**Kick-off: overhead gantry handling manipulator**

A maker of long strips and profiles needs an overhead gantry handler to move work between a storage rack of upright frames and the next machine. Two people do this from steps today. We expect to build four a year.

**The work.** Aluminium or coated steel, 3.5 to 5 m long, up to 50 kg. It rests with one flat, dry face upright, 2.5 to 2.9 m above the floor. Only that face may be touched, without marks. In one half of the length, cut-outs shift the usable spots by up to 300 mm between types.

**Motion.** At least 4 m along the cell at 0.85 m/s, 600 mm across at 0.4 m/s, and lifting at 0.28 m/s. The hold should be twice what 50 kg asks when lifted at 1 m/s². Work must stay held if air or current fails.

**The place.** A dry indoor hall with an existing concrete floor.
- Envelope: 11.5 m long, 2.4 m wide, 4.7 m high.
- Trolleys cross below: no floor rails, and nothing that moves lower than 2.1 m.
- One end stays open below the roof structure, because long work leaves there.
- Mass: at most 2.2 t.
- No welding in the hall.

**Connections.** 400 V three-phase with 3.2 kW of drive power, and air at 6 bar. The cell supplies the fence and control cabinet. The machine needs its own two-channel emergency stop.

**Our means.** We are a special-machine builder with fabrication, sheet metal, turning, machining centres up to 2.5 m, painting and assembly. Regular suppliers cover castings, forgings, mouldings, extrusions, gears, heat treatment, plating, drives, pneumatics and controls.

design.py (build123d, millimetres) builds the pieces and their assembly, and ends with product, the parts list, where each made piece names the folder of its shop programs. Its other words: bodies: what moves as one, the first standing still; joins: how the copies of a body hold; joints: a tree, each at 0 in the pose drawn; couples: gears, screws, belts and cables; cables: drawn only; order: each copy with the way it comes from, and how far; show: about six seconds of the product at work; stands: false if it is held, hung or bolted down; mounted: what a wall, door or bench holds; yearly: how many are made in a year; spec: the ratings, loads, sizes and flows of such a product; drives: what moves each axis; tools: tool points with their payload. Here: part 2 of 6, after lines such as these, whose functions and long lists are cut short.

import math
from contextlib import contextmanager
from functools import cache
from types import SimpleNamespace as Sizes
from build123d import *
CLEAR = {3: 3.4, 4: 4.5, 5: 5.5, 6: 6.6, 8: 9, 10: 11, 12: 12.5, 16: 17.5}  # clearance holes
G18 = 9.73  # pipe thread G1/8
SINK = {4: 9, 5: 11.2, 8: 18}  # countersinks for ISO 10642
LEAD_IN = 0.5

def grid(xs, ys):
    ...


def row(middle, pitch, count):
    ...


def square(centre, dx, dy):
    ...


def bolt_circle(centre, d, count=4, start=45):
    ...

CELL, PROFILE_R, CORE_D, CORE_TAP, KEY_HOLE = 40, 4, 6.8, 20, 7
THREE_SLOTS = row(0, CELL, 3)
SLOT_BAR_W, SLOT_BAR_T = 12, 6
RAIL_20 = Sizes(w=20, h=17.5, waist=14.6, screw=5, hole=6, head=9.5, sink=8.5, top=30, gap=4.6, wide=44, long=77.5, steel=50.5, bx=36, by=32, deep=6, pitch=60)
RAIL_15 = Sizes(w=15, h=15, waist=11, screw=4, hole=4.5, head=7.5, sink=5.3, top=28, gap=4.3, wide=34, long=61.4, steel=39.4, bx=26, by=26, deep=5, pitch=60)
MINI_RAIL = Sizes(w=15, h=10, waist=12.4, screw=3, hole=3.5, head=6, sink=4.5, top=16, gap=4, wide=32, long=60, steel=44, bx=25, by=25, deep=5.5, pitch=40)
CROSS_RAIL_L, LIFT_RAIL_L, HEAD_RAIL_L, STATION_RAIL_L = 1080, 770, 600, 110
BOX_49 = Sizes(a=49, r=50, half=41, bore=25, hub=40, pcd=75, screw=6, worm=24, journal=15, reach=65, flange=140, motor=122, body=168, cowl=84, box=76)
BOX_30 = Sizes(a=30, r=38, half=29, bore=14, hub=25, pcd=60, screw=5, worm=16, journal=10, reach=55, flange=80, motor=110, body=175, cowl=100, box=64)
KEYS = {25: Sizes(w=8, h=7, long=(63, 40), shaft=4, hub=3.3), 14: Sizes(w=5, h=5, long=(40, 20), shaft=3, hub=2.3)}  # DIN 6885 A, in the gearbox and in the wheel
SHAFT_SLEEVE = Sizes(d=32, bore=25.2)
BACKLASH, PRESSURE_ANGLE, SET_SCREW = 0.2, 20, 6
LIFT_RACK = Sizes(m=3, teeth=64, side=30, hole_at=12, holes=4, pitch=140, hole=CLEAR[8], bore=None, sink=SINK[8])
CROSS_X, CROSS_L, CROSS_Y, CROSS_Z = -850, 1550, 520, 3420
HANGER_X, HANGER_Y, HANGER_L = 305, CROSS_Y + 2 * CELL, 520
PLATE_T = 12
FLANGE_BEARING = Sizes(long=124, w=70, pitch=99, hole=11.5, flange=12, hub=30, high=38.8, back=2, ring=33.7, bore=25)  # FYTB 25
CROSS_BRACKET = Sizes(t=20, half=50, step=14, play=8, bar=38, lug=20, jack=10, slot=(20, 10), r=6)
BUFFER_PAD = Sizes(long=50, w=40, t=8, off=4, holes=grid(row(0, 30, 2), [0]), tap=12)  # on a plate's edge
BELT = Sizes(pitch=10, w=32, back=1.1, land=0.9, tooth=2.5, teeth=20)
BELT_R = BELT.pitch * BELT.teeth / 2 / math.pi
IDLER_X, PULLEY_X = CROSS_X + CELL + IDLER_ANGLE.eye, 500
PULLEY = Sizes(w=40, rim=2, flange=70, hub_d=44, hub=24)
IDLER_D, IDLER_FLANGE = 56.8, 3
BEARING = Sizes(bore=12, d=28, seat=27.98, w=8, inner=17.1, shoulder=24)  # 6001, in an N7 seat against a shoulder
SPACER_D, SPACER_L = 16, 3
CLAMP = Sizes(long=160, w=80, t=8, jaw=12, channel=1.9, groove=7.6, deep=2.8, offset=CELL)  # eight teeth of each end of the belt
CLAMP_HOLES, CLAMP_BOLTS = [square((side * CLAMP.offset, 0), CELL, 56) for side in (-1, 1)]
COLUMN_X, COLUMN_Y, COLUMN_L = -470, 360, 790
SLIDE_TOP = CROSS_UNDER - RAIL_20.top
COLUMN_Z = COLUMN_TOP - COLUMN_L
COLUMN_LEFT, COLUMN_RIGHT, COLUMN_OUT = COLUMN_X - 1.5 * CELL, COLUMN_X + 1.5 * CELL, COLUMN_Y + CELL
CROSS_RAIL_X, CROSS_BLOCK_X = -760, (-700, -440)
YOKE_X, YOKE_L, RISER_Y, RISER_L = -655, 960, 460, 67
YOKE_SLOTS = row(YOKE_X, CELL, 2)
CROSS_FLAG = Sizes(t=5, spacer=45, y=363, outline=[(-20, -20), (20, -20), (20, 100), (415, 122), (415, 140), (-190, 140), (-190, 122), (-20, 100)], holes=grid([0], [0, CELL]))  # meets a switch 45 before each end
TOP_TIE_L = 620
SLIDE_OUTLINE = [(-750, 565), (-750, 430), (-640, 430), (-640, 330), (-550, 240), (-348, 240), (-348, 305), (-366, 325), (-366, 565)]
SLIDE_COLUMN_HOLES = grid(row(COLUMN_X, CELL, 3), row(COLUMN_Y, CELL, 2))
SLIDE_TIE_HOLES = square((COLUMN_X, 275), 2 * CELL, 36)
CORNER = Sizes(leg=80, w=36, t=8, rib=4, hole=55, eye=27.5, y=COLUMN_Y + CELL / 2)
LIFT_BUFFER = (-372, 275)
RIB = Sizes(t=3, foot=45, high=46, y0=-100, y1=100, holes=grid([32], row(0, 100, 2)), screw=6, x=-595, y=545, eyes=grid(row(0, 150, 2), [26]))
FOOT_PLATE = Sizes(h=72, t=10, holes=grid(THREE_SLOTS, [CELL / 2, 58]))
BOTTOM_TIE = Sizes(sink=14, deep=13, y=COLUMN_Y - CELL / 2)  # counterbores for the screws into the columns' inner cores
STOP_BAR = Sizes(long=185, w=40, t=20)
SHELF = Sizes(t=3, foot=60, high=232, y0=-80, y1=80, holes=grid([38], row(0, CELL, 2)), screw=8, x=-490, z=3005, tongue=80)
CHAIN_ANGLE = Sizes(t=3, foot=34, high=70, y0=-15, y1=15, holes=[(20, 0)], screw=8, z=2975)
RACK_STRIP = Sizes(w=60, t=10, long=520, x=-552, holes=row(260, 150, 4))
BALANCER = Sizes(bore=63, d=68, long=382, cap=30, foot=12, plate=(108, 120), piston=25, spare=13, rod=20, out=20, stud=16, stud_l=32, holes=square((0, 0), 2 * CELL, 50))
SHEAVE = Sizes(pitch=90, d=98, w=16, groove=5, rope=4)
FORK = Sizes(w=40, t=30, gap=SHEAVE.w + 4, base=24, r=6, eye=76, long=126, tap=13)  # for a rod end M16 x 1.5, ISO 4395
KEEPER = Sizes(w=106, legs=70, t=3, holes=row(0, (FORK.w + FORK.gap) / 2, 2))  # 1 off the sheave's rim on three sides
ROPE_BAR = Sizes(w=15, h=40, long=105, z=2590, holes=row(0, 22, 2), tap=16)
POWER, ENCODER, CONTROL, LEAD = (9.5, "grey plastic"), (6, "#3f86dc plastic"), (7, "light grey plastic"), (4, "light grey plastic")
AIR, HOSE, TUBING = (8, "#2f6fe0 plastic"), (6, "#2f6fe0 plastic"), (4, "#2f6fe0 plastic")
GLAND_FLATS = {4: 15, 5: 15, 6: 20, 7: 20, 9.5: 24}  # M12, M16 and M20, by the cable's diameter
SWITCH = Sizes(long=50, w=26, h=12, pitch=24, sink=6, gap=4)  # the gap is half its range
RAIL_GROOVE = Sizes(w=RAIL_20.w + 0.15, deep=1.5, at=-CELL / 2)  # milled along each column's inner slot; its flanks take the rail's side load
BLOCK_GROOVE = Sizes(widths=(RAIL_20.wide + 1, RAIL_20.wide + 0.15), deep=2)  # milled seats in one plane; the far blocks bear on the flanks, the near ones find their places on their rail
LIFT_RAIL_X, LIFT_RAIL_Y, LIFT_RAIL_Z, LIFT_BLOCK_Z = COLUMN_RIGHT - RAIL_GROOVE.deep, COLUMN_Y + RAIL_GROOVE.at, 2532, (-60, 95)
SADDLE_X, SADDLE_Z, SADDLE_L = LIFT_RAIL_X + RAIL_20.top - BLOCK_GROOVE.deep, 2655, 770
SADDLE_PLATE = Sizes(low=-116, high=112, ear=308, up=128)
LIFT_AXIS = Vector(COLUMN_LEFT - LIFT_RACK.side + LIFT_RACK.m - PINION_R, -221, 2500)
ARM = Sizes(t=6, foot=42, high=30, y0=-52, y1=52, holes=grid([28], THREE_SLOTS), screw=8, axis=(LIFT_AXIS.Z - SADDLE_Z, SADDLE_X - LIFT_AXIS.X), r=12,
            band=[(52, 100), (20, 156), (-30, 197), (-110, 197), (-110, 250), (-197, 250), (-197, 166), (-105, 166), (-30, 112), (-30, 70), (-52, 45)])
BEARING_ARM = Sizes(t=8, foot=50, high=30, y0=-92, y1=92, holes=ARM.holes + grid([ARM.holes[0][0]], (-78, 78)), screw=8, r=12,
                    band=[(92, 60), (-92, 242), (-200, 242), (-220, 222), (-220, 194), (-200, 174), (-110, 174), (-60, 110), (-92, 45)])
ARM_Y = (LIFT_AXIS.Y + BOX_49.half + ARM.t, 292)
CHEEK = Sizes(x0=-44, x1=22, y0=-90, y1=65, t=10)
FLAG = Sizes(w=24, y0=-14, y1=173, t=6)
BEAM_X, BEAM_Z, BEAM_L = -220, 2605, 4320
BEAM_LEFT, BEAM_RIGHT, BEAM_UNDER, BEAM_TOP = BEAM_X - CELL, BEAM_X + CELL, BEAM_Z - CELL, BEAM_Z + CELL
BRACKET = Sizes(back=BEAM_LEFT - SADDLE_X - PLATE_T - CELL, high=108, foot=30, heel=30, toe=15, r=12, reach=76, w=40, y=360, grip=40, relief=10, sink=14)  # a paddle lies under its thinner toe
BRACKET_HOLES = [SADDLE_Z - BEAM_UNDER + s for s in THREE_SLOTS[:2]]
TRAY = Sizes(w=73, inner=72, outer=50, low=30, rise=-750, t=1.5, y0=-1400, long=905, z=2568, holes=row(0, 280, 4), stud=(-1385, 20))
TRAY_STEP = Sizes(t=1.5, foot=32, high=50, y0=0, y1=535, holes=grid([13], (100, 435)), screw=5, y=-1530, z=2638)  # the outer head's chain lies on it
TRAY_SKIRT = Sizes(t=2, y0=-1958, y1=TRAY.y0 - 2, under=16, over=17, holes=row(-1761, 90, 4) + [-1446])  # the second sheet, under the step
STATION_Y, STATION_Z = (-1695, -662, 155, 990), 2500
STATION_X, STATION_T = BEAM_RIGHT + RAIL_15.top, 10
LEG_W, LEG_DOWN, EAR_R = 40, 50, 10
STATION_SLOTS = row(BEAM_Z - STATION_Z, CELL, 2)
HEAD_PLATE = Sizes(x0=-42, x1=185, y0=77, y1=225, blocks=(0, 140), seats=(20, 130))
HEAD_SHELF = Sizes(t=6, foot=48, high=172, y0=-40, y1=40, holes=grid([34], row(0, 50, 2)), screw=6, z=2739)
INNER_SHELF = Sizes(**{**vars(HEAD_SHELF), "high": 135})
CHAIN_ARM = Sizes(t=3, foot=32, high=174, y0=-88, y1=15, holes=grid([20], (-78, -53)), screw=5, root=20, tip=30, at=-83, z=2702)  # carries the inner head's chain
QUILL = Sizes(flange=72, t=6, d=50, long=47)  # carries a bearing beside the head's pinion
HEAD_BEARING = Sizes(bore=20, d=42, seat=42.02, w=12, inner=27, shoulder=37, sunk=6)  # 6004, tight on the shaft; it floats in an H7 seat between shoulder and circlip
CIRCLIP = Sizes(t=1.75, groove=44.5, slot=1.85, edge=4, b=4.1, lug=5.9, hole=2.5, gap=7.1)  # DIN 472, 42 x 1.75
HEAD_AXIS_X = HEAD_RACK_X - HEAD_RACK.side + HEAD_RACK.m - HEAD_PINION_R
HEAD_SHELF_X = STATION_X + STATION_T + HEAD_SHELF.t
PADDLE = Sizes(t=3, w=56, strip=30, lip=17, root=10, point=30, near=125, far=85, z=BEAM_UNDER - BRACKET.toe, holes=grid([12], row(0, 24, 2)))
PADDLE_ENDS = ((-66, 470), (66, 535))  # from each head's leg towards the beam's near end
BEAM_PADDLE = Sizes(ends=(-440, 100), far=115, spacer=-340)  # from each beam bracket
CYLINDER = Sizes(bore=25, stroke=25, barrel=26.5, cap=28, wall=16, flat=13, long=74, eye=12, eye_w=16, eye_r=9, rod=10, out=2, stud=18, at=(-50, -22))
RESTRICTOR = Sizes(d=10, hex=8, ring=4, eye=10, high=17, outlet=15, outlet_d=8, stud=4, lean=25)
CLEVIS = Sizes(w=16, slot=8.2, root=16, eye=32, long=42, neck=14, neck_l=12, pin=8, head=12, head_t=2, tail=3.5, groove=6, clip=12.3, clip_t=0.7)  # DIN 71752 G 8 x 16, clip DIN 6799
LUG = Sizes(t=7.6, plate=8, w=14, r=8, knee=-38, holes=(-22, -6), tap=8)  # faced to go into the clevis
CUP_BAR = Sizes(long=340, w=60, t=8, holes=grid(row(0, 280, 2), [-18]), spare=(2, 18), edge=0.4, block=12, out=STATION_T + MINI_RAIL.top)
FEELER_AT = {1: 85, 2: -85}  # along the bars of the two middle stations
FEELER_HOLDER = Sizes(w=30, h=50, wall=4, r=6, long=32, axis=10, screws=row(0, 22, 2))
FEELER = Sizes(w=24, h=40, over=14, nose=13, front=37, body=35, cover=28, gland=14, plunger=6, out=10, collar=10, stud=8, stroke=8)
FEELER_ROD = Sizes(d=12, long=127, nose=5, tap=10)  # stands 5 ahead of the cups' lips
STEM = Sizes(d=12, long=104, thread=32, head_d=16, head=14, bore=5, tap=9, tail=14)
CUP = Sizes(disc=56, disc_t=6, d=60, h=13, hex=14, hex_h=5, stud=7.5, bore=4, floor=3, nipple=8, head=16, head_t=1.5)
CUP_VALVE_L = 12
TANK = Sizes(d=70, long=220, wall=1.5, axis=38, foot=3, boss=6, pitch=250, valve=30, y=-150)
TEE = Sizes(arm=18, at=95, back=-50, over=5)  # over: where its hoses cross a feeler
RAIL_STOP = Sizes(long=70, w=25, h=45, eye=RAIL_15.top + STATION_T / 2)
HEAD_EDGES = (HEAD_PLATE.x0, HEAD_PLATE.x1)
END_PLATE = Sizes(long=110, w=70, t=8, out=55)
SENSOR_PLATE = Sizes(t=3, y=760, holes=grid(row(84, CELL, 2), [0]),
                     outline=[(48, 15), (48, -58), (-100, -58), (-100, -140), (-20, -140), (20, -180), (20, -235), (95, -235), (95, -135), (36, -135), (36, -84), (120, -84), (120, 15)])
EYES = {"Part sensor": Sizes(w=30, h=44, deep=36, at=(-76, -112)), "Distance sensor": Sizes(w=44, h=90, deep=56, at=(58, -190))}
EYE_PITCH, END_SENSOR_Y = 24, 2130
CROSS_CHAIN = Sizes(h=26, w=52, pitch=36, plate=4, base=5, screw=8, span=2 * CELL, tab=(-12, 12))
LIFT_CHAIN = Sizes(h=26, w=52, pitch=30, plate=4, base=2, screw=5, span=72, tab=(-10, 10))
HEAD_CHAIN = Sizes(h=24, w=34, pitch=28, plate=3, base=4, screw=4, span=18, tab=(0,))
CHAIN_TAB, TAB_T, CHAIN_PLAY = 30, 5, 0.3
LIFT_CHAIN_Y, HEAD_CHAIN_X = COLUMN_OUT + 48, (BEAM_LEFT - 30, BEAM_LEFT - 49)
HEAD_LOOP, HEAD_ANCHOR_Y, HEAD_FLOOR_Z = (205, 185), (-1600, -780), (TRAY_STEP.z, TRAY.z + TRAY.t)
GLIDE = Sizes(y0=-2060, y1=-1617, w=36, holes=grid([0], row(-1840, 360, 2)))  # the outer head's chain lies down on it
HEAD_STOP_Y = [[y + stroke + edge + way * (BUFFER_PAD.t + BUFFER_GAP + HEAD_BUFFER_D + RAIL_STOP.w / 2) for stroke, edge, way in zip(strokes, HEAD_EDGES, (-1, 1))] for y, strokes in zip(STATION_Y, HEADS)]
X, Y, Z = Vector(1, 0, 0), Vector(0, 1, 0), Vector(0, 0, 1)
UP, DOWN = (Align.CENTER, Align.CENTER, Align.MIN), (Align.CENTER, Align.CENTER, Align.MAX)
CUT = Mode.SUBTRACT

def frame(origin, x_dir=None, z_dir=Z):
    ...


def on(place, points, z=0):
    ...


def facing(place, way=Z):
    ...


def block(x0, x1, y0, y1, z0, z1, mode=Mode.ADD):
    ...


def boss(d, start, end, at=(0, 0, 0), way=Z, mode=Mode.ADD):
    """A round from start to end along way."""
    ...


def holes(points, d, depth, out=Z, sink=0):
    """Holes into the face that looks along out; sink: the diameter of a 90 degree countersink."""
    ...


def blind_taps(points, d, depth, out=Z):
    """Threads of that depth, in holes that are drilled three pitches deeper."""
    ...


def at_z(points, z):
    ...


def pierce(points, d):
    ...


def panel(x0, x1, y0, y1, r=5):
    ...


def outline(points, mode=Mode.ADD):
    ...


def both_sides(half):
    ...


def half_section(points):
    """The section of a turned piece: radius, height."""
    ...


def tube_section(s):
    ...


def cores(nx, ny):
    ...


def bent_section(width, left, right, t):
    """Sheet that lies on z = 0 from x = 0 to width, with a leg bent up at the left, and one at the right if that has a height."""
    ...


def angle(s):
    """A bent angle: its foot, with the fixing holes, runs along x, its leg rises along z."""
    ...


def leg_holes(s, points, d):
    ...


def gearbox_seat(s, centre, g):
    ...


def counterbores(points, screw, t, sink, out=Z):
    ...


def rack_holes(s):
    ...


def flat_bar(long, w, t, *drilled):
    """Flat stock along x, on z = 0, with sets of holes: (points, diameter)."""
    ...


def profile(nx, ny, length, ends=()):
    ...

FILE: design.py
def bearing_seat(face, way, b=BEARING, sunk=0):
    """A ball bearing's seat with its lead-in, as points of a section from the face inward."""
    floor = face + way * (b.w + sunk)
    return [(b.seat / 2 + LEAD_IN, face), (b.seat / 2, face + way * LEAD_IN), (b.seat / 2, floor), (b.shoulder / 2, floor)]


IDLER_RIM = [(d / 2, z) for d, z in ((PULLEY.flange, PULLEY.w), (PULLEY.flange, PULLEY.w - IDLER_FLANGE), (IDLER_D, PULLEY.w - IDLER_FLANGE),
                                     (IDLER_D, IDLER_FLANGE), (PULLEY.flange, IDLER_FLANGE), (PULLEY.flange, 0))]


def make_idler():
    with BuildPart() as idler:
        revolve(half_section(IDLER_RIM + bearing_seat(0, 1) + bearing_seat(PULLEY.w, -1)[::-1]), Axis.Z)
    return idler.part


def sleeve(length, d=SPACER_D, bore=CLEAR[12]):
    return ring(d, bore, length)


IDLER_SLEEVE_L, SHEAVE_SPACER_L = PULLEY.w - 2 * BEARING.w, (FORK.gap - BEARING.w) / 2


def make_idler_spacer():
    return sleeve(SPACER_L)


def make_idler_sleeve():
    return sleeve(IDLER_SLEEVE_L)


def make_sheave_spacer():
    return sleeve(SHEAVE_SPACER_L)


def belt_teeth(places, play=0):
    """The corners of AT10 teeth, one under each place on the pitch line."""
    corners = both_sides([(2.5 + play, -BELT.land - BELT.tooth - play), (3.7 + play, -BELT.land)])
    return [tuple((p * Pos(*c)).position)[:2] for p in places for c in corners[2:] + corners[:2]]


def round_pulley(steps):
    return [Rot(Z=-k * 360 / BELT.teeth) * Pos(0, BELT_R) for k in steps]


BELT_SPAN = PULLEY_X - IDLER_X
BELT_TEETH = [-k * BELT.pitch for k in range(1, int(BELT_SPAN / BELT.pitch) + 1)]  # along each run, from the pulley


def make_belt():
    s = BELT
    places = [Pos(x, BELT_R) for x in BELT_TEETH[::-1]] + round_pulley(range(s.teeth // 2 + 1)) + [Pos(x, -BELT_R) * Rot(Z=180) for x in BELT_TEETH]
    places += [Pos(-BELT_SPAN, 0) * p for p in round_pulley(k + 0.5 for k in range(s.teeth // 2, s.teeth))]
    with BuildPart() as belt:
        with BuildSketch(Plane.XY.offset(-s.w / 2)):
            with Locations((-BELT_SPAN / 2, 0)):
                SlotCenterToCenter(BELT_SPAN, 2 * (BELT_R + s.back))
            outline(belt_teeth(places), CUT)
        extrude(amount=s.w, clean=False)
    return belt.part


def keyed_bore(d, z0, z1):
    boss(d, z0, z1, mode=CUT)
    block(0, d / 2 + KEYS[d].hub, -KEYS[d].w / 2, KEYS[d].w / 2, z0, z1, CUT)


PULLEY_GRUB = PULLEY.w + PULLEY.hub - CROSS_BRACKET.t / 2


def make_pulley():
    s = PULLEY
    with BuildPart() as pulley:
        with BuildSketch():
            outline(belt_teeth(round_pulley(range(BELT.teeth)), 0.15))
            Circle(BELT_R - BELT.land, mode=Mode.INTERSECT)
        extrude(amount=s.w)
        boss(s.flange, 0, s.rim)
        boss(s.flange, s.w - s.rim, s.w)
        boss(s.hub_d, s.w, s.w + s.hub)
        keyed_bore(BOX_49.bore, 0, s.w + s.hub)
        boss(SET_SCREW, 0, s.hub_d, (0, 0, PULLEY_GRUB), -Y, CUT)
    return pulley.part


YOKE_Z = SLIDE_TOP + RISER_L


CLAMP_GROOVES, CLAMP_GROOVE_L = grid(row(0, BELT.pitch, CLAMP.long // BELT.pitch), [0]), BELT.w + 2


def clamp_plate(t):
    with BuildPart() as plate:
        with BuildSketch():
            RectangleRounded(CLAMP.long + 4, CLAMP.w, 5)
            pierce(CLAMP_HOLES + CLAMP_BOLTS, CLEAR[8])
        extrude(amount=t)
    return plate.part


def make_belt_clamp():
    with BuildPart() as clamp:
        add(clamp_plate(CLAMP.t))
        with BuildSketch():  # a groove for each AT10 tooth
            with Locations(*CLAMP_GROOVES):
                SlotCenterToCenter(CLAMP_GROOVE_L, CLAMP.groove, rotation=90)
        extrude(amount=CLAMP.deep, mode=CUT)
    return clamp.part


def make_belt_jaw():
    with BuildPart() as jaw:
        add(clamp_plate(CLAMP.jaw))
        block(-CLAMP.long, CLAMP.long, -CLAMP_GROOVE_L / 2, CLAMP_GROOVE_L / 2, CLAMP.jaw - CLAMP.channel, CLAMP.jaw, CUT)  # the lands beside the belt bear on the clamp
    return jaw.part


# ---------------------------------------------------------------- guides

def rail_holes(s, length):
    return grid(row(length / 2, s.pitch, round(length / s.pitch)), [0])


def rail_section(s, play):
    w, n, h = s.w / 2 + play, s.waist / 2 + play, s.h
    with BuildSketch(Plane.YZ) as section:
        outline(both_sides([(w, 0), (w, h * 0.45), (n, h * 0.58), (n, h * 0.68), (w, h * 0.8), (w, h * 0.95 + play), (w - h * 0.05, h + play)]))
    return section.sketch


def ball_rail(s, length):
    with BuildPart() as rail:
        extrude(rail_section(s, 0), length, dir=X)
        with Locations(*at_z(rail_holes(s, length), s.h)):
            CounterBoreHole(s.hole / 2, s.head / 2, s.sink, s.h)
    return rail.part


def ball_block(s):
    with BuildPart() as runner:
        block(-s.steel / 2, s.steel / 2, -s.wide / 2, s.wide / 2, s.gap, s.top)
        chamfer(runner.edges().filter_by(Axis.X).group_by(Axis.Z)[-1], LEAD_IN)
        block(-s.long / 2, s.long / 2, 0.6 - s.wide / 2, s.wide / 2 - 0.6, s.gap, s.top - 1.2)  # end caps with wipers
        extrude(rail_section(s, 0.1), s.long, both=True, mode=CUT)
        holes(at_z(square((0, 0), s.bx, s.by), s.top), s.screw, s.deep)
    return runner.part


def make_cross_rail():
    return ball_rail(RAIL_20, CROSS_RAIL_L)


def make_lift_rail():
    return ball_rail(RAIL_20, LIFT_RAIL_L)


def make_head_rail():
    return ball_rail(RAIL_15, HEAD_RAIL_L)


def make_station_rail():
    return ball_rail(MINI_RAIL, STATION_RAIL_L)


def make_cross_slot_bar():
    return flat_bar(CROSS_RAIL_L, SLOT_BAR_W, SLOT_BAR_T, (rail_holes(RAIL_20, CROSS_RAIL_L), RAIL_20.screw))


def make_lift_slot_bar():
    return flat_bar(LIFT_RAIL_L, SLOT_BAR_W, SLOT_BAR_T, (rail_holes(RAIL_20, LIFT_RAIL_L), RAIL_20.screw))


def make_head_slot_bar():
    return flat_bar(HEAD_RAIL_L, SLOT_BAR_W, SLOT_BAR_T, (rail_holes(RAIL_15, HEAD_RAIL_L), RAIL_15.screw))


# ---------------------------------------------------------------- cross slide

SLIDE_BLOCK_HOLES = [p for x in CROSS_BLOCK_X for p in square((x, CROSS_Y), RAIL_20.bx, RAIL_20.by)]
SLIDE_CLEAR_HOLES = SLIDE_COLUMN_HOLES + SLIDE_TIE_HOLES + grid(YOKE_SLOTS, [RISER_Y])
SADDLE_BEAM_X = SADDLE_X + PLATE_T + CELL / 2
REFERENCE_SWITCH = (SADDLE_BEAM_X - (FLAG.w + SWITCH.w) / 2 - SWITCH.gap, COLUMN_OUT)
SLIDE_TAPS = {8: [(COLUMN_LEFT - CORNER.hole, CORNER.y), LIFT_BUFFER],
              6: [(RIB.x + y, RIB.y - x) for x, y in RIB.holes],
              5: grid(REFERENCE_SWITCH[:1], row(REFERENCE_SWITCH[1], SWITCH.pitch, 2))}
BLOCK_SINK = 5.4


def on_slide(points, side):
    """Places on the near (-1) or far (1) slide plate, from its column's axis."""
    return [(x - COLUMN_X, side * (y - COLUMN_Y)) for x, y in points]


def make_far_slide_plate():
    with BuildPart() as plate:
        with BuildSketch() as blank:
            outline(on_slide(SLIDE_OUTLINE, 1))
            fillet(blank.vertices(), 8)
        extrude(amount=PLATE_T)
        counterbores(on_slide(SLIDE_BLOCK_HOLES, 1), 5, PLATE_T, BLOCK_SINK, -Z)
        holes(at_z(on_slide(SLIDE_CLEAR_HOLES, 1), PLATE_T), CLEAR[8], PLATE_T)
        for d, points in SLIDE_TAPS.items():
            holes(at_z(on_slide(points, 1), PLATE_T), d, PLATE_T)
    return plate.part


def make_near_slide_plate():
    with BuildPart() as plate:
        add(make_far_slide_plate())
        mirror(about=Plane.XZ, mode=Mode.REPLACE)
    return plate.part


def make_column():
    with BuildPart() as column:
        add(profile(2, 3, COLUMN_L, (0, 1)))
        block(*row(RAIL_GROOVE.at, RAIL_GROOVE.w, 2), -1.5 * CELL, RAIL_GROOVE.deep - 1.5 * CELL, 0, COLUMN_L, CUT)
    return column.part


def make_top_tie():
    return profile(1, 3, TOP_TIE_L)


BOTTOM_TIE_BOLTS = [(-CELL / 2, s, z) for s, z in grid(THREE_SLOTS[::2], row(COLUMN_OUT, 2 * BOTTOM_TIE.y, 2))]


def make_bottom_tie():
    with BuildPart() as tie:
        add(profile(1, 3, 2 * COLUMN_OUT, (0, 1)))
        holes(BOTTOM_TIE_BOLTS, CLEAR[8], CELL, -X)
        holes(BOTTOM_TIE_BOLTS, BOTTOM_TIE.sink, BOTTOM_TIE.deep, -X)
    return tie.part


def make_yoke():
    return profile(1, 2, YOKE_L)


def make_riser():
    with BuildPart() as riser:
        Box(2 * CELL, CELL, RISER_L, align=UP)
        holes(at_z(cores(2, 1), RISER_L), CLEAR[8], RISER_L)
    return riser.part


def make_flag_spacer():
    return flat_bar(2 * CELL, CELL, CROSS_FLAG.spacer, (SPACER_HOLES, CLEAR[8]))


def make_cross_flag():
    with BuildPart() as flag:
        with BuildSketch() as blank:
            outline(CROSS_FLAG.outline)
            fillet(blank.vertices(), 3)
            pierce(CROSS_FLAG.holes, CLEAR[8])
        extrude(amount=CROSS_FLAG.t)
    return flag.part


def corner_bracket(s):
    with BuildPart() as bracket:
        with BuildSketch(Plane.XZ):
            outline([(0, 0), (s.leg, 0), (s.leg, s.t), (s.t, s.leg), (0, s.leg)])
        extrude(amount=s.w / 2, both=True)
        block(s.t, s.leg, s.rib - s.w / 2, s.w / 2 - s.rib, s.t, s.leg, CUT)
        holes([(s.hole, 0, s.t)], CLEAR[8], s.t)
        holes([(s.t, 0, s.eye)], CLEAR[8], s.t, X)
    return bracket.part


def make_slide_rib():
    with BuildPart() as rib:
        angle(RIB)
        leg_holes(RIB, RIB.eyes, CLEAR[6])
    return rib.part


def make_foot_plate():
    with BuildPart() as plate:
        with BuildSketch():
            panel(-1.5 * CELL, 1.5 * CELL, 0, FOOT_PLATE.h, 3)
            pierce(FOOT_PLATE.holes, CLEAR[8])
        extrude(amount=FOOT_PLATE.t)
    return plate.part


STOP_BAR_HOLES, STOP_BAR_TAPS = grid(row(1.5 * CELL, 2 * CELL, 2), [0]), [(LIFT_BUFFER[0] - COLUMN_LEFT, 0)]


def make_stop_bar():
    return flat_bar(STOP_BAR.long, STOP_BAR.w, STOP_BAR.t, (STOP_BAR_HOLES, CLEAR[8]), (STOP_BAR_TAPS, 8))


SHELF_BOLTS = grid(row(0, CHAIN_TAB, 2), [HANGER_Y - COLUMN_OUT + t for t in CROSS_CHAIN.tab])
CHAIN_ANGLE_BOLTS = [(0, LIFT_CHAIN_Y - COLUMN_OUT + t) for t in LIFT_CHAIN.tab]


def make_chain_shelf():
    s = SHELF
    with BuildPart() as shelf:
        angle(s)
        for side in (1, -1):
            block(0, s.foot, side * s.tongue / 2, side * s.y1, 0, CHAIN_ANGLE.high + 4, CUT)  # the cables drop past the tongue
        leg_holes(s, SHELF_BOLTS, CLEAR[5])
    return shelf.part


def make_chain_angle():
    with BuildPart() as bracket:
        angle(CHAIN_ANGLE)
        leg_holes(CHAIN_ANGLE, CHAIN_ANGLE_BOLTS, CLEAR[5])
    return bracket.part


LIFT_RACK_TOP = LIFT_AXIS.Z + (LIFT_RACK.teeth - 3) * math.pi * LIFT_RACK.m
STRIP_MID, STRIP_Z = RACK_STRIP.x + RACK_STRIP.w / 2, COLUMN_Z + 5
STRIP_HOLES = grid(RACK_STRIP.holes, [STRIP_MID - COLUMN_X + CELL])
STRIP_TAPS = [(LIFT_RACK_TOP - x - STRIP_Z, STRIP_MID - COLUMN_LEFT + y) for x, y in rack_holes(LIFT_RACK)]


def make_rack_strip():
    return flat_bar(RACK_STRIP.long, RACK_STRIP.w, RACK_STRIP.t, (STRIP_HOLES, CLEAR[8]), (STRIP_TAPS, 8))


ROPE_ANCHOR = (0, -SHEAVE.pitch / 2, BALANCER.foot)


def make_balancer_barrel():
    s = BALANCER
    with BuildPart() as barrel:
        with BuildSketch():
            RectangleRounded(*s.plate, 10)
            pierce(s.holes, CLEAR[8])
            pierce([ROPE_ANCHOR[:2]], 8)
        extrude(amount=s.foot)
        boss(s.d, s.foot, s.long - s.cap)
        boss(s.bore, s.foot + s.cap, s.long, mode=CUT)
        boss(12, 0, s.d / 2 + 14, (0, 0, s.cap), -X)  # air port
    return barrel.part


def make_balancer_cap():
    s = BALANCER
    with BuildPart() as cap:
        boss(s.d, s.long - s.cap, s.long)
        chamfer(cap.edges().sort_by(Axis.Z)[-1], 8)
        boss(s.bore, s.long - s.cap - 10, s.long - s.cap)
        boss(s.rod + 0.1, 0, s.long, mode=CUT)
    return cap.part


def make_balancer_rod():
    s = BALANCER
    with BuildPart() as rod:
        boss(s.bore - 0.1, s.spare, s.spare + s.piston, (0, 0, s.foot + s.cap))
        boss(s.rod, s.foot + 2 * s.cap, s.long + s.out)
        boss(s.stud, s.long + s.out, s.long + s.out + s.stud_l)
    return rod.part


FORK_TAPS = [(x, 0, FORK.long) for x in KEEPER.holes]


def make_fork():
    s = FORK
    with BuildPart() as fork:
        with BuildSketch(Plane.XZ):
            Rectangle(s.w, s.long, align=(Align.CENTER, Align.MIN))
            with Locations((0, s.base)):
                RectangleRounded(s.gap, 2 * s.long, s.r, align=(Align.CENTER, Align.MIN), mode=CUT)
        extrude(amount=s.t / 2, both=True)
        holes([(s.w / 2, 0, s.eye)], CLEAR[12], s.w, X)
        holes([(0, 0, 0)], BALANCER.stud, s.base + s.r, -Z)
        blind_taps(FORK_TAPS, 5, s.tap)
    return fork.part


def make_rope_keeper():
    s = KEEPER
    with BuildPart() as keeper:
        extrude(Pos(-s.w / 2, 0) * bent_section(s.w, s.legs, s.legs, s.t), FORK.w / 2 + 2, both=True)
        holes(at_z(grid([0], s.holes), s.t), CLEAR[5], s.t)
    return keeper.part


SHEAVE_ROOT, SHEAVE_GROOVE, SHEAVE_SUNK = (SHEAVE.pitch - SHEAVE.rope) / 2, SHEAVE.w / 2, (SHEAVE.w - BEARING.w) / 2


def make_sheave():
    s = SHEAVE
    with BuildPart() as sheave:
        with BuildSketch(Plane.XZ):
            outline([(BEARING.shoulder / 2, 0), (s.d / 2, 0), (s.d / 2, s.w)] + bearing_seat(s.w, -1, sunk=SHEAVE_SUNK))
            with Locations((SHEAVE_ROOT + 2 * s.groove, s.w - SHEAVE_GROOVE)):
                SlotOverall(4 * s.groove, s.groove, mode=CUT)
        revolve(axis=Axis.Z)
    return sheave.part


def make_rope_terminal():
    with BuildPart() as terminal:
        boss(8, -10, 0)
        with BuildSketch():
            RegularPolygon(6.5, 6, major_radius=False)
        extrude(amount=6)
        boss(9, 6, 45)
    return terminal.part


ROPE_BAR_TAPS = [(0, 0, z) for z in ROPE_BAR.holes]
ROPE_BAR_EYE = (SADDLE_X - COLUMN_X, 0, ROPE_BAR.h / 2)


def make_rope_bar():
    s = ROPE_BAR
    with BuildPart() as bar:
        block(0, s.long, -s.w / 2, s.w / 2, -s.h / 2, s.h / 2)
        blind_taps(ROPE_BAR_TAPS, 8, s.tap, -X)
        blind_taps([ROPE_BAR_EYE], 8, s.tap)
    return bar.part


# ---------------------------------------------------------------- saddle and tool beam

SADDLE_BLOCK_HOLES = [p for centre in grid((-LIFT_RAIL_Y, LIFT_RAIL_Y), LIFT_BLOCK_Z) for p in square(centre, RAIL_20.by, RAIL_20.bx)]
SADDLE_ROPE_HOLES = [(SHEAVE.pitch / 2, ROPE_BAR.z + z - SADDLE_Z) for z in ROPE_BAR.holes]
SADDLE_BEAM_HOLES = grid([-285, 120], THREE_SLOTS[::2])
SADDLE_CLEAR_HOLES = [(y - x, z) for y, s in zip(ARM_Y, (ARM, BEARING_ARM)) for x, z in s.holes] + SADDLE_BEAM_HOLES
SADDLE_PADS = [frame((side * LIFT_BUFFER[1], edge, PLATE_T / 2), X * -way, Y * way) for side in (-1, 1) for edge, way in ((SADDLE_PLATE.low, -1), (SADDLE_PLATE.high, 1))]
HEAD_PADS = [frame((edge, BEAM_Z - STATION_Z, STATION_T / 2), Y * way, X * way) for edge, way in zip(HEAD_EDGES, (-1, 1))]


def pad_taps(pads):
    for pad in pads:
        blind_taps(on(pad, BUFFER_PAD.holes), 5, BUFFER_PAD.tap, facing(pad))


def make_buffer_pad():
    s = BUFFER_PAD
    with BuildPart() as pad:
        block(-s.long / 2, s.long / 2, s.off - s.w / 2, s.off + s.w / 2, 0, s.t)
        holes(at_z(s.holes, s.t), CLEAR[5], s.t, sink=SINK[5])
    return pad.part


def saddle_blank():
    s = SADDLE_PLATE
    with BuildPart() as plate:
        with BuildSketch() as blank:
            outline(both_sides([(SADDLE_L / 2, s.low), (SADDLE_L / 2, s.up), (s.ear, s.up), (s.ear, s.high)]))
            fillet(blank.vertices(), 6)
        extrude(amount=PLATE_T)
    return plate.part


def make_saddle_plate():
    with BuildPart() as plate:
        add(saddle_blank())
        for y, w in zip((-LIFT_RAIL_Y, LIFT_RAIL_Y), BLOCK_GROOVE.widths):
            with Locations((y, 0)):
                Box(w, SADDLE_L, BLOCK_GROOVE.deep, align=UP, mode=CUT)
        counterbores(SADDLE_BLOCK_HOLES, 5, PLATE_T, BLOCK_SINK)
        holes(at_z(SADDLE_CLEAR_HOLES, PLATE_T), CLEAR[8], PLATE_T)
        holes(at_z(SADDLE_ROPE_HOLES, PLATE_T), CLEAR[8], PLATE_T, sink=SINK[8])
        pad_taps(SADDLE_PADS)
    return plate.part


def make_saddle_beam():
    return profile(1, 3, SADDLE_L, (0, 1))


ARM_BOLTS = bolt_circle(ARM.axis, FLANGE_BEARING.pitch, 2, 0)


def dropped_arm(s):
    """An angle whose leg slants down past the bottom tie as a narrow band."""
    angle(s)
    with BuildSketch(Plane.YZ) as leg:
        outline(s.band + [(s.y0, s.high), (s.y1, s.high)])
        fillet(leg.vertices().sort_by(Axis.Y)[2:], s.r)
    extrude(leg.sketch, s.t, dir=X)


def make_saddle_arm():
    with BuildPart() as arm:
        dropped_arm(ARM)
        gearbox_seat(ARM, ARM.axis, BOX_49)
    return arm.part


def make_bearing_arm():
    with BuildPart() as arm:
        dropped_arm(BEARING_ARM)
        leg_holes(BEARING_ARM, [ARM.axis], SHAFT_SLEEVE.d + 4)
        leg_holes(BEARING_ARM, ARM_BOLTS, CLEAR[10])
    return arm.part


def make_saddle_cheek():
    s = CHEEK
    with BuildPart() as cheek:
        with BuildSketch():
            panel(s.x0, s.x1, s.y0, s.y1, 3)
            pierce(cores(1, 3), CLEAR[8])
        extrude(amount=s.t)
    return cheek.part


def make_lift_flag():
    with BuildPart() as flag:
        with BuildSketch():
            panel(-FLAG.w / 2, FLAG.w / 2, FLAG.y0, FLAG.y1, 2)
            pierce(cores(1, 3)[1:], CLEAR[8])
        extrude(amount=FLAG.t)
    return flag.part


BRACKET_FOOT_HOLES = [(x, -under, BRACKET.w / 2) for x, under in zip(row(CELL, CELL, 2), (BRACKET.foot, BRACKET.toe))]


def bracket_blank():
    s = BRACKET
    instep = (s.heel + s.foot - s.toe, -s.toe)
    with BuildSketch() as blank:
        outline([(0, 0), (0, s.high), (-s.back, s.high), (-s.back, 0), (s.foot - s.back, -s.foot), (s.heel, -s.foot), instep, (s.reach, -s.toe), (s.reach, 0)])
        fillet(blank.vertices().sort_by_distance((*instep, 0))[0], s.r)
    return blank.sketch


def make_beam_bracket():
    s = BRACKET
    with BuildPart() as bracket:
        extrude(bracket_blank(), s.w, dir=Z)
        holes([(0, 0, s.w)], s.relief, s.w)
        holes([(0, y, s.w / 2) for y in BRACKET_HOLES], CLEAR[8], s.back, X)
        holes([(0, y, s.w / 2) for y in BRACKET_HOLES], s.sink, s.back - s.grip, X)
        holes(BRACKET_FOOT_HOLES, CLEAR[8], s.foot, -Y)
    return bracket.part


def make_tool_beam():
    return profile(2, 2, BEAM_L)


TRAY_MID = TRAY.y0 + TRAY.long / 2
TRAY_BOLTS = [(TRAY.w - TRAY.t, y, BEAM_Z + CELL / 2 - TRAY.z) for y in TRAY.holes]
TRAY_STUD = (0, TRAY.stud[0] - TRAY_MID, TRAY.stud[1])
TRAY_FLOOR_HOLES = [(x - BEAM_LEFT + TRAY.w, HEAD_ANCHOR_Y[1] - TRAY_MID, TRAY.t) for x in row(HEAD_CHAIN_X[1], HEAD_CHAIN.span, 2)]
TRAY_STEP_HOLES = [(TRAY_STEP.y - y, BEAM_LEFT - HEAD_CHAIN_X[0] - x) for x, y in grid(row(0, HEAD_CHAIN.span, 2), HEAD_ANCHOR_Y[:1]) + GLIDE.holes]


def make_chain_tray():
    s = TRAY
    with BuildPart() as tray:
        extrude(bent_section(s.w, s.outer, s.inner, s.t), s.long / 2, both=True)
        with BuildSketch(Plane.YZ):  # the outer wall steps up beside the chain's loop
            rise = s.rise - TRAY_MID
            outline([(-s.long / 2, s.low), (rise, s.low), (rise + s.outer - s.low, s.outer), (-s.long / 2, s.outer)])
        extrude(amount=s.t, mode=CUT)
        holes(TRAY_BOLTS + [TRAY_STUD], CLEAR[5], s.t, -X)
        holes(TRAY_FLOOR_HOLES, CLEAR[HEAD_CHAIN.screw], s.t)
    return tray.part


def make_tray_step():
    with BuildPart() as ledge:
        angle(TRAY_STEP)
        leg_holes(TRAY_STEP, TRAY_STEP_HOLES, CLEAR[HEAD_CHAIN.screw])
    return ledge.part


def make_tray_skirt():
    s = TRAY_SKIRT
    with BuildPart() as skirt:
        with BuildSketch():
            panel(0, s.y1 - s.y0, -s.under, s.over, 2)
            pierce([(y - s.y0, 0) for y in s.holes], CLEAR[5])
        extrude(amount=s.t)
    return skirt.part


GLIDE_HOLES = [(x, y - GLIDE.y0, HEAD_CHAIN.base) for x, y in GLIDE.holes]


def make_glide_strip():
    s = GLIDE
    with BuildPart() as strip:
        block(-s.w / 2, s.w / 2, 0, s.y1 - s.y0, 0, HEAD_CHAIN.base)
        holes(GLIDE_HOLES, CLEAR[4], HEAD_CHAIN.base, sink=SINK[4])
    return strip.part

HEAD_BLOCK_HOLES = [p for x in HEAD_PLATE.blocks for p in square((x, STATION_SLOTS[1]), RAIL_15.bx, RAIL_15.by)]
STATION_RAIL_Z = 2 - LEG_DOWN
CYLINDER_EYE = (CYLINDER.at[0], CYLINDER.at[1] + CYLINDER.long + CYLINDER.eye)
LEG_TAPS = {8: [CYLINDER_EYE], 3: [(0, STATION_RAIL_Z + z) for z, _ in rail_holes(MINI_RAIL, STATION_RAIL_L)]}
HEAD_TAPS = {**LEG_TAPS,
             6: [(seat + y, HEAD_SHELF.z - x - STATION_Z) for seat in HEAD_PLATE.seats for x, y in HEAD_SHELF.holes],
             5: [(y, PADDLE.z - x - STATION_Z) for x, y in PADDLE.holes] + [(CHAIN_ARM.at - y, CHAIN_ARM.z - x - STATION_Z) for x, y in CHAIN_ARM.holes]}
HEAD_SINK = 4.4


def leg_blank(left, top):
    """The narrow leg and the cylinder's ear, under the corners of the plate's upper part."""
    (x, y), half = CYLINDER_EYE, LEG_W / 2
    with BuildSketch() as blank:
        outline([(left, y + EAR_R), (x - EAR_R - 2, y + EAR_R), (x - EAR_R - 2, y - EAR_R), (-half, y - EAR_R), (-half, -LEG_DOWN), (half, -LEG_DOWN)] + top)
        fillet(blank.vertices(), 5)
    return blank.sketch


def make_head_plate():
    s = HEAD_PLATE
    with BuildPart() as plate:
        extrude(leg_blank(s.x0, [(LEG_W / 2, s.y0), (s.x1, s.y0), (s.x1, s.y1), (s.x0, s.y1)]), STATION_T, dir=Z)
        counterbores(HEAD_BLOCK_HOLES, 4, STATION_T, HEAD_SINK)
        for d, points in HEAD_TAPS.items():
            holes(at_z(points, STATION_T), d, STATION_T)
        pad_taps(HEAD_PADS)
    return plate.part


STATION_HOLES, SPACER_HOLES = grid([0], STATION_SLOTS), grid(row(CELL, CELL, 2), [0])


def make_station_plate():
    with BuildPart() as plate:
        extrude(leg_blank(-LEG_W / 2, both_sides([(LEG_W / 2, BEAM_TOP - STATION_Z)])), STATION_T, dir=Z)
        holes(at_z(STATION_HOLES, STATION_T), CLEAR[8], STATION_T)
        for d, points in LEG_TAPS.items():
            holes(at_z(points, STATION_T), d, STATION_T)
    return plate.part


def make_station_spacer():
    return flat_bar(2 * CELL, CELL, RAIL_15.top, (SPACER_HOLES, CLEAR[8]))


HEAD_SHELF_TAPS = [(HEAD_SHELF.y1 - CHAIN_TAB / 2, HEAD_SHELF_X - HEAD_CHAIN_X[0])]
HEAD_SEAT_AT = (0, HEAD_SHELF_X - HEAD_AXIS_X)


def make_head_shelf():
    with BuildPart() as shelf:
        angle(HEAD_SHELF)
        gearbox_seat(HEAD_SHELF, HEAD_SEAT_AT, BOX_30)
        leg_holes(HEAD_SHELF, HEAD_SHELF_TAPS, 5)
    return shelf.part


def make_inner_head_shelf():
    with BuildPart() as shelf:
        angle(INNER_SHELF)
        gearbox_seat(INNER_SHELF, HEAD_SEAT_AT, BOX_30)
    return shelf.part


def make_chain_arm():
    s = CHAIN_ARM
    with BuildPart() as arm:
        angle(s)
        with BuildSketch(Plane.YZ):
            outline([(s.y0, s.root), (s.y1 - s.tip, s.high - HEAD_CHAIN.w), (s.y1 - s.tip, s.high), (s.y0, s.high)])
        extrude(amount=s.t, mode=CUT)
        leg_holes(s, [(0, STATION_X - HEAD_CHAIN_X[1])], CLEAR[5])
    return arm.part


def paddle(y0, y1, far=PADDLE.far, tab=False):
    """A strip with a pointed blade at each end, whose edge is bent down; tab: a bent edge for a head's leg too."""
    s, waist = PADDLE, PADDLE.w - PADDLE.strip
    lips = [(y0, y0 + far), (y1 - s.near, y1)]
    start = [(y0 + s.point, s.w), (y0, s.root)]
    if tab and y0 < 0:
        lips[0] = (y0, LEG_W / 2)
    elif tab:  # the strip runs on behind the cylinder
        start = [(-LEG_W / 2, s.w), (-LEG_W / 2, s.root), (LEG_W / 2, s.root), (LEG_W / 2, waist), (y0, waist), (y0, s.root)]
        lips.append((-LEG_W / 2, LEG_W / 2))
    with BuildSketch(Plane.YZ) as blade:
        outline(start + [(lips[0][1], s.root), (lips[0][1] + s.point, waist), (lips[1][0] - s.point, waist), (lips[1][0], s.root), (y1, s.root), (y1 - s.point, s.w)])
    extrude(blade.sketch, s.t, dir=X)
    for begin, end in lips:
        extrude(Pos(0, begin) * bent_section(s.lip, s.root, 0, s.t), end - begin, dir=Y)
    if tab:
        holes(at_z(s.holes, s.t), CLEAR[5], s.t)


def make_outer_paddle():
    with BuildPart() as sheet:
        paddle(*PADDLE_ENDS[0], tab=True)
    return sheet.part


def make_inner_paddle():
    with BuildPart() as sheet:
        paddle(*PADDLE_ENDS[1], tab=True)
    return sheet.part


BEAM_PADDLE_HOLES = grid((0, BEAM_PADDLE.spacer), [STATION_X - BEAM_X - CELL / 2])


def make_beam_paddle():
    with BuildPart() as sheet:
        paddle(*BEAM_PADDLE.ends, BEAM_PADDLE.far)
        leg_holes(PADDLE, BEAM_PADDLE_HOLES, CLEAR[8])
    return sheet.part


def make_paddle_spacer():
    return sleeve(BRACKET.toe, bore=CLEAR[8])


# A station's cylinder stands along z, on its front cap's face

CYLINDER_PORTS = [frame((CYLINDER.flat, 0, CYLINDER.long - CYLINDER.wall / 2), Z, X) * Rot(Z=-RESTRICTOR.lean), frame((0, CYLINDER.flat, CYLINDER.wall / 2), Z, Y) * Rot(Z=RESTRICTOR.lean)]
PISTON_SWITCH = Rot(Z=25) * Pos(CYLINDER.barrel / 2 + 5, 0, CYLINDER.long / 2)
CLEVIS_Z = -CYLINDER.out - 4  # under its lock nut


def make_cylinder_body():
    s = CYLINDER
    with BuildPart() as body:
        for z in (0, s.long - s.wall):
            boss(s.cap, z, z + s.wall)
        chamfer(body.edges().filter_by(GeomType.CIRCLE), LEAD_IN)
        boss(s.barrel, s.wall, s.long - s.wall)
        block(-s.eye_w / 2, s.eye_w / 2, -s.eye_r, s.eye_r, s.long, s.long + s.eye)
        boss(2 * s.eye_r, -s.eye_w / 2, s.eye_w / 2, (0, 0, s.long + s.eye), X)
        with Locations(PISTON_SWITCH):
            Box(6, 6, s.stroke + 6, align=(Align.MAX, Align.CENTER, Align.CENTER))
        holes([(s.eye_w / 2, 0, s.long + s.eye)], 8.1, s.eye_w, X)
        boss(s.bore, s.wall, s.long - s.wall, mode=CUT)
        boss(s.rod + 0.06, 0, s.wall, mode=CUT)
        for port in CYLINDER_PORTS:
            boss(RESTRICTOR.d + 1, 0, s.cap, port.position, facing(port), CUT)
            holes([port.position], 5, RESTRICTOR.stud + 1, facing(port))
    return body.part


def make_cylinder_rod():
    s = CYLINDER
    with BuildPart() as rod:
        boss(s.bore - 0.1, s.wall + s.stroke, s.long - s.wall)  # piston
        boss(s.rod, -s.out, s.wall + s.stroke)
        boss(8, -s.out - s.stud, -s.out)
    return rod.part


def make_flow_restrictor():
    s = RESTRICTOR
    with BuildPart() as banjo:
        hexagon(s.hex, 0, s.ring)
        boss(s.d, s.ring, 2 * s.eye - s.ring - 1)
        boss(5, -s.stud, s.high)  # thread, and the setting screw
        boss(s.outlet_d, 0, s.outlet, (0, 0, s.eye), X)
        holes([(s.outlet, 0, s.eye)], TUBING[0], s.outlet - s.d / 2, X)
    return banjo.part


def make_clevis():
    s = CLEVIS
    with BuildPart() as fork:
        block(-s.w / 2, s.w / 2, -s.w / 2, s.w / 2, -s.long, -s.neck_l)
        chamfer(fork.edges().filter_by(Axis.Y).group_by(Axis.Z)[0], 4)
        boss(s.neck, -s.neck_l, 0)
        block(-s.w, s.w, -s.slot / 2, s.slot / 2, -s.long, -s.root, CUT)
        holes([(0, 0, 0)], 8, s.root)
        holes([(0, s.w / 2, -s.eye)], s.pin, s.w, Y)
    return fork.part


def make_clevis_pin():
    s = CLEVIS
    with BuildPart() as pin:
        boss(s.head, -s.head_t, 0)
        boss(s.pin - 0.04, 0, s.w)
        boss(s.groove, s.w, s.w + s.tail)
        boss(s.pin - 0.04, s.w + s.clip_t, s.w + s.tail)
        chamfer(pin.edges().sort_by(Axis.Z)[-1], LEAD_IN)
    return pin.part


def make_clevis_clip():
    s = CLEVIS
    with BuildPart() as clip:
        with BuildSketch():
            Circle(s.clip / 2)
            pierce([(0, 0)], s.groove)
            outline(both_sides([(0.44 * s.groove, 0), (0.44 * s.groove, s.groove / 3), (s.clip / 3, s.clip / 2)]), CUT)
        extrude(amount=s.clip_t)
    return clip.part


LUG_EYE = (-CUP_BAR.out - CYLINDER.eye_w / 2, CYLINDER.at[1] + CLEVIS_Z - CLEVIS.eye)
LUG_TAPS = [(0, y, LUG.t / 2) for y in LUG.holes]


def lug_blank():
    s, (x, y) = LUG, LUG_EYE
    with BuildSketch() as blank:
        outline([(0, 0), (-s.w, 0), (-s.w, s.knee), (x + s.r, y + s.r), (x - s.r, y + s.r), (x - s.r, y - s.r), (x + s.r, y - s.r), (0, s.knee)])
        fillet(blank.vertices().sort_by(Axis.Y)[:-2], 5)
    return blank.sketch


def make_bar_lug():
    with BuildPart() as lug:
        extrude(lug_blank(), LUG.t, dir=Z)
        holes(at_z([LUG_EYE], LUG.t), CLEVIS.pin, LUG.t)
        blind_taps(LUG_TAPS, 4, LUG.tap + 1, X)
    return lug.part


BAR_BLOCK_HOLES, BAR_LUG_HOLES = square((0, CUP_BAR.block), MINI_RAIL.by, MINI_RAIL.bx), grid(CYLINDER.at[:1], LUG.holes)
FEELER_HOLES = grid(FEELER_AT.values(), [CUP_BAR.holes[0][1]])
CUP_BAR_DRILLED = {3: BAR_BLOCK_HOLES, 4: BAR_LUG_HOLES, 6: grid([x for x, _ in CUP_BAR.holes], CUP_BAR.spare), STEM.d: CUP_BAR.holes}  # by screw
FEELER_BAR_DRILLED = {**CUP_BAR_DRILLED, 4: BAR_LUG_HOLES + [(x + off, y) for x, y in FEELER_HOLES for off in FEELER_HOLDER.screws], STEM.d: CUP_BAR.holes + FEELER_HOLES}


def cup_bar_blank():
    with BuildSketch() as blank:
        RectangleRounded(CUP_BAR.long, CUP_BAR.w, 4)
    return blank.sketch


def cup_bar(drilled):
    with BuildPart() as bar:
        extrude(cup_bar_blank(), CUP_BAR.t)
        chamfer(bar.edges().filter_by(Plane.XY), CUP_BAR.edge)
        for d, points in drilled.items():
            holes(at_z(points, CUP_BAR.t), CLEAR[d], CUP_BAR.t)
    return bar.part


def make_cup_bar():
    return cup_bar(CUP_BAR_DRILLED)


def make_feeler_bar():
    return cup_bar(FEELER_BAR_DRILLED)


HOLDER_FRONT, HOLDER_BACK = [(side * FEELER_HOLDER.w / 2, FEELER_HOLDER.axis, FEELER_HOLDER.long / 2) for side in (1, -1)]
HOLDER_TAPS = [Vector(HOLDER_FRONT) + Z * z for z in FEELER_HOLDER.screws]


def make_feeler_holder():
    s = FEELER_HOLDER
    with BuildPart() as holder:
        extrude(tube_section(s), s.long)
        holes([HOLDER_FRONT], CLEAR[FEELER_ROD.d] + 0.5, s.wall, X)
        holes(HOLDER_TAPS, 4, s.wall, X)
        holes([HOLDER_BACK], 12, s.wall, -X)
    return holder.part


# A feeler lies along z and points at the work; the cup bar's back is z = 0

FEELER_NOSE, FEELER_BACK = FEELER.nose - FEELER.front, -FEELER.front - FEELER.body
FEELER_GLAND = (0, FEELER.over - FEELER.h / 2, FEELER_BACK - FEELER.cover)
FEELER_COLLAR = (-FEELER.front - 8, -FEELER.front - 3)


def feeler_section(z):
    with BuildSketch(Plane.XY.offset(z)) as section:
        panel(-FEELER.w / 2, FEELER.w / 2, FEELER.over - FEELER.h, FEELER.over, 3)
    return section.sketch


def make_feeler_switch():
    s = FEELER
    with BuildPart() as switch:
        extrude(feeler_section(FEELER_BACK), s.body, dir=Z)
        chamfer(switch.edges().group_by(Axis.Z)[-1], 2)
        boss(12, -s.front, FEELER_NOSE)
        holes([(0, 0, FEELER_NOSE)], s.plunger + 0.06, s.nose + 3)
        boss(s.collar, FEELER_COLLAR[0] - s.stroke, FEELER_COLLAR[1], mode=CUT)
    return switch.part


def make_feeler_cover():
    s = FEELER
    with BuildPart() as cover:
        extrude(feeler_section(FEELER_BACK), s.cover, dir=-Z)
        fillet(cover.edges().group_by(Axis.Z)[0], 2)
        hexagon(GLAND_FLATS[LEAD[0]], 0, s.gland - 6, FEELER_GLAND, -Z)
        boss(LEAD[0] + 7, 0, s.gland, FEELER_GLAND, -Z)
        boss(LEAD[0] + 0.4, 0, s.gland, FEELER_GLAND, -Z, CUT)
    return cover.part


def make_feeler_plunger():
    s = FEELER
    with BuildPart() as plunger:
        boss(s.collar - 0.1, *FEELER_COLLAR)
        boss(s.plunger, FEELER_COLLAR[1], FEELER_NOSE + s.out)
        boss(4, FEELER_NOSE + s.out, FEELER_NOSE + s.out + s.stud)
    return plunger.part


def make_feeler_rod():
    s, r = FEELER_ROD, FEELER_ROD.d / 2
    with BuildPart() as rod:
        with BuildSketch(Plane.XZ) as section:
            Rectangle(r, s.long, align=Align.MIN)
            fillet(section.vertices().group_by(Axis.Y)[-1].sort_by(Axis.X)[-1], s.nose)
        revolve(axis=Axis.Z)
        blind_taps([(0, 0, 0)], 4, s.tap, -Z)
    return rod.part


STEM_OUTSIDE = [(STEM.d / 2 - 1.2, 0), (STEM.d / 2, 1.2), (STEM.d / 2, STEM.long - STEM.head), (STEM.head_d / 2, STEM.long - STEM.head), (STEM.head_d / 2, STEM.long)]


def make_stem():
    s = STEM
    with BuildPart() as stem:
        revolve(half_section(STEM_OUTSIDE + [(s.bore / 2, s.long), (s.bore / 2, 0)]), Axis.Z)
        holes([(0, 0, 0)], 6, s.tap, -Z)
        blind_taps([(0, 0, s.long)], G18, s.tap)
    return stem.part


def hexagon(flats, start, end, at=(0, 0, 0), way=Z):
    with BuildSketch(Plane(Vector(at) + way * start, z_dir=way)) as section:
        RegularPolygon(flats / 2, 6, major_radius=False)
    extrude(section.sketch, end - start, dir=way)


def make_cup_fitting():
    s, floor = CUP, CUP.hex_h + CUP.disc_t + CUP.floor
    with BuildPart() as fitting:
        boss(s.disc, s.hex_h, s.hex_h + s.disc_t)
        chamfer(fitting.edges().sort_by(Axis.Z)[0], 2)
        hexagon(s.hex, 0, s.hex_h)
        boss(G18, -s.stud, 0)
        boss(s.nipple, 0, floor)
        boss(s.head, floor, floor + s.head_t)  # holds the rubber on the disc
        boss(s.bore, -s.stud, s.hex_h + s.h, mode=CUT)
    return fitting.part


def make_cup():
    s, low, lip = CUP, CUP.hex_h + CUP.disc_t, CUP.hex_h + CUP.h
    with BuildPart() as cup:
        revolve(half_section([(s.nipple / 2, low), (s.disc / 2, low), (s.d / 2, lip - 1), (s.d / 2, lip), (s.d / 2 - 1.5, lip), (s.disc / 2 - 5, low + s.floor), (s.nipple / 2, low + s.floor)]), Axis.Z)
    return cup.part


def make_cup_valve():
    with BuildPart() as valve:
        hexagon(10, 0, CUP_VALVE_L)
        boss(6, -5, 0)
        boss(3, -5, CUP_VALVE_L, mode=CUT)
        holes([(0, 0, CUP_VALVE_L)], 6, 7)
    return valve.part


TANK_HOLES, TANK_PORTS = grid(row(0, TANK.pitch, 2), [0]), [(x, 0, TANK.axis) for x in row(0, TANK.long + 2 * TANK.boss, 2)]


def make_vacuum_tank():
    s, centre = TANK, (0, 0, TANK.axis)
    with BuildPart() as tank:
        boss(s.d, -s.long / 2, s.long / 2, centre, X)
        chamfer(tank.edges().filter_by(GeomType.CIRCLE), s.wall)
        boss(16, TANK_PORTS[0][0], TANK_PORTS[1][0], centre, X)
        block(-s.pitch / 2 - 10, s.pitch / 2 + 10, -15, 15, 0, s.foot)
        block(20 - s.long / 2, s.long / 2 - 20, -12, 12, 0, s.axis)
        boss(s.d - 2 * s.wall, s.wall - s.long / 2, s.long / 2 - s.wall, centre, X, CUT)
        boss(6, -s.long, s.long, centre, X, CUT)
        holes(at_z(TANK_HOLES, s.foot), CLEAR[5], s.foot)
    return tank.part


def make_check_valve():
    with BuildPart() as valve:
        hexagon(14, 0, TANK.valve - 10)
        boss(6, -5, 0)
        boss(11, 0, TANK.valve)
        boss(3, -5, TANK.valve, mode=CUT)
        holes([(0, 0, TANK.valve)], 6, 12)
    return valve.part


def make_hose_fitting():
    with BuildPart() as fitting:
        with BuildSketch():
            RegularPolygon(6, 6, major_radius=False)
        extrude(amount=8)
        boss(6, -5, 0)
        boss(11, 8, 18)
        boss(3, -5, 18, mode=CUT)
        boss(6, 6, 18, mode=CUT)
    return fitting.part


def make_hose_tee():
    with BuildPart() as tee:
        for run, branch, mode in ((11, 9, Mode.ADD), (6, 4, CUT)):
            boss(run, -TEE.arm, TEE.arm, way=Y, mode=mode)
            boss(branch, 0, TEE.arm, mode=mode)
    return tee.part


GUARD_Y = END_PLATE.long / 2 - END_PLATE.out - BEAM_L / 2
GUARD_HOLES = grid([GUARD_Y - HEAD_STOP_Y[0][0]], row(0, CELL, 2))


def make_end_guard():
    with BuildPart() as guard:
        with BuildSketch():
            RectangleRounded(END_PLATE.long, END_PLATE.w, 8)
            pierce(GUARD_HOLES, CLEAR[8])
            pierce([(END_PLATE.long / 2, 0)], CELL / 2)
        extrude(amount=END_PLATE.t)
    return guard.part


RAIL_STOP_HOLES, RAIL_STOP_TAP = at_z(cores(2, 1), RAIL_STOP.h), (0, RAIL_STOP.w / 2, RAIL_STOP.eye)


def make_rail_stop():
    s = RAIL_STOP
    with BuildPart() as stop:
        Box(s.long, s.w, s.h, align=UP)
        holes(RAIL_STOP_HOLES, CLEAR[8], s.h)
        holes([RAIL_STOP_TAP], 8, s.w, Y)
    return stop.part


def make_head_quill():
    s = QUILL
    with BuildPart() as quill:
        outside = [(HEAD_BEARING.shoulder / 2, 0), (s.flange / 2, 0), (s.flange / 2, s.t), (s.d / 2, s.t), (s.d / 2, s.long)]
        revolve(half_section(outside + bearing_seat(s.long, -1, HEAD_BEARING, HEAD_BEARING.sunk)), Axis.Z)
        boss(CIRCLIP.groove, s.long - CIRCLIP.edge, s.long - CIRCLIP.edge - CIRCLIP.slot, mode=CUT)
        holes(at_z(bolt_circle((0, 0), BOX_30.pcd), s.t), CLEAR[BOX_30.screw], s.t)
    return quill.part


def make_circlip():
    s, outer = CIRCLIP, CIRCLIP.groove / 2
    reach = outer - s.lug + s.hole
    turn = math.degrees(math.asin((s.gap / 2 + s.hole) / reach))
    with BuildPart() as clip:
        with BuildSketch():
            Circle(outer)
            pierce([(0, -0.2 * s.b)], s.groove - 1.6 * s.b)
            Rectangle(s.gap + s.hole, s.groove, align=(Align.CENTER, Align.MAX), mode=CUT)
            with PolarLocations(reach, 2, -90 - turn, 2 * turn, endpoint=True):
                Circle(s.hole)
                Circle(s.hole / 2, mode=CUT)
        extrude(amount=s.t)
    return clip.part


def eye_holes(centre):
    return grid(centre[:1], row(centre[1], EYE_PITCH, 2))


def make_sensor_plate():
    with BuildPart() as plate:
        with BuildSketch() as blank:
            outline(SENSOR_PLATE.outline)
            fillet(blank.vertices(), 5)
            pierce(SENSOR_PLATE.holes, CLEAR[8])
            pierce([p for s in EYES.values() for p in eye_holes(s.at)], CLEAR[4])
        extrude(amount=SENSOR_PLATE.t)
    return plate.part
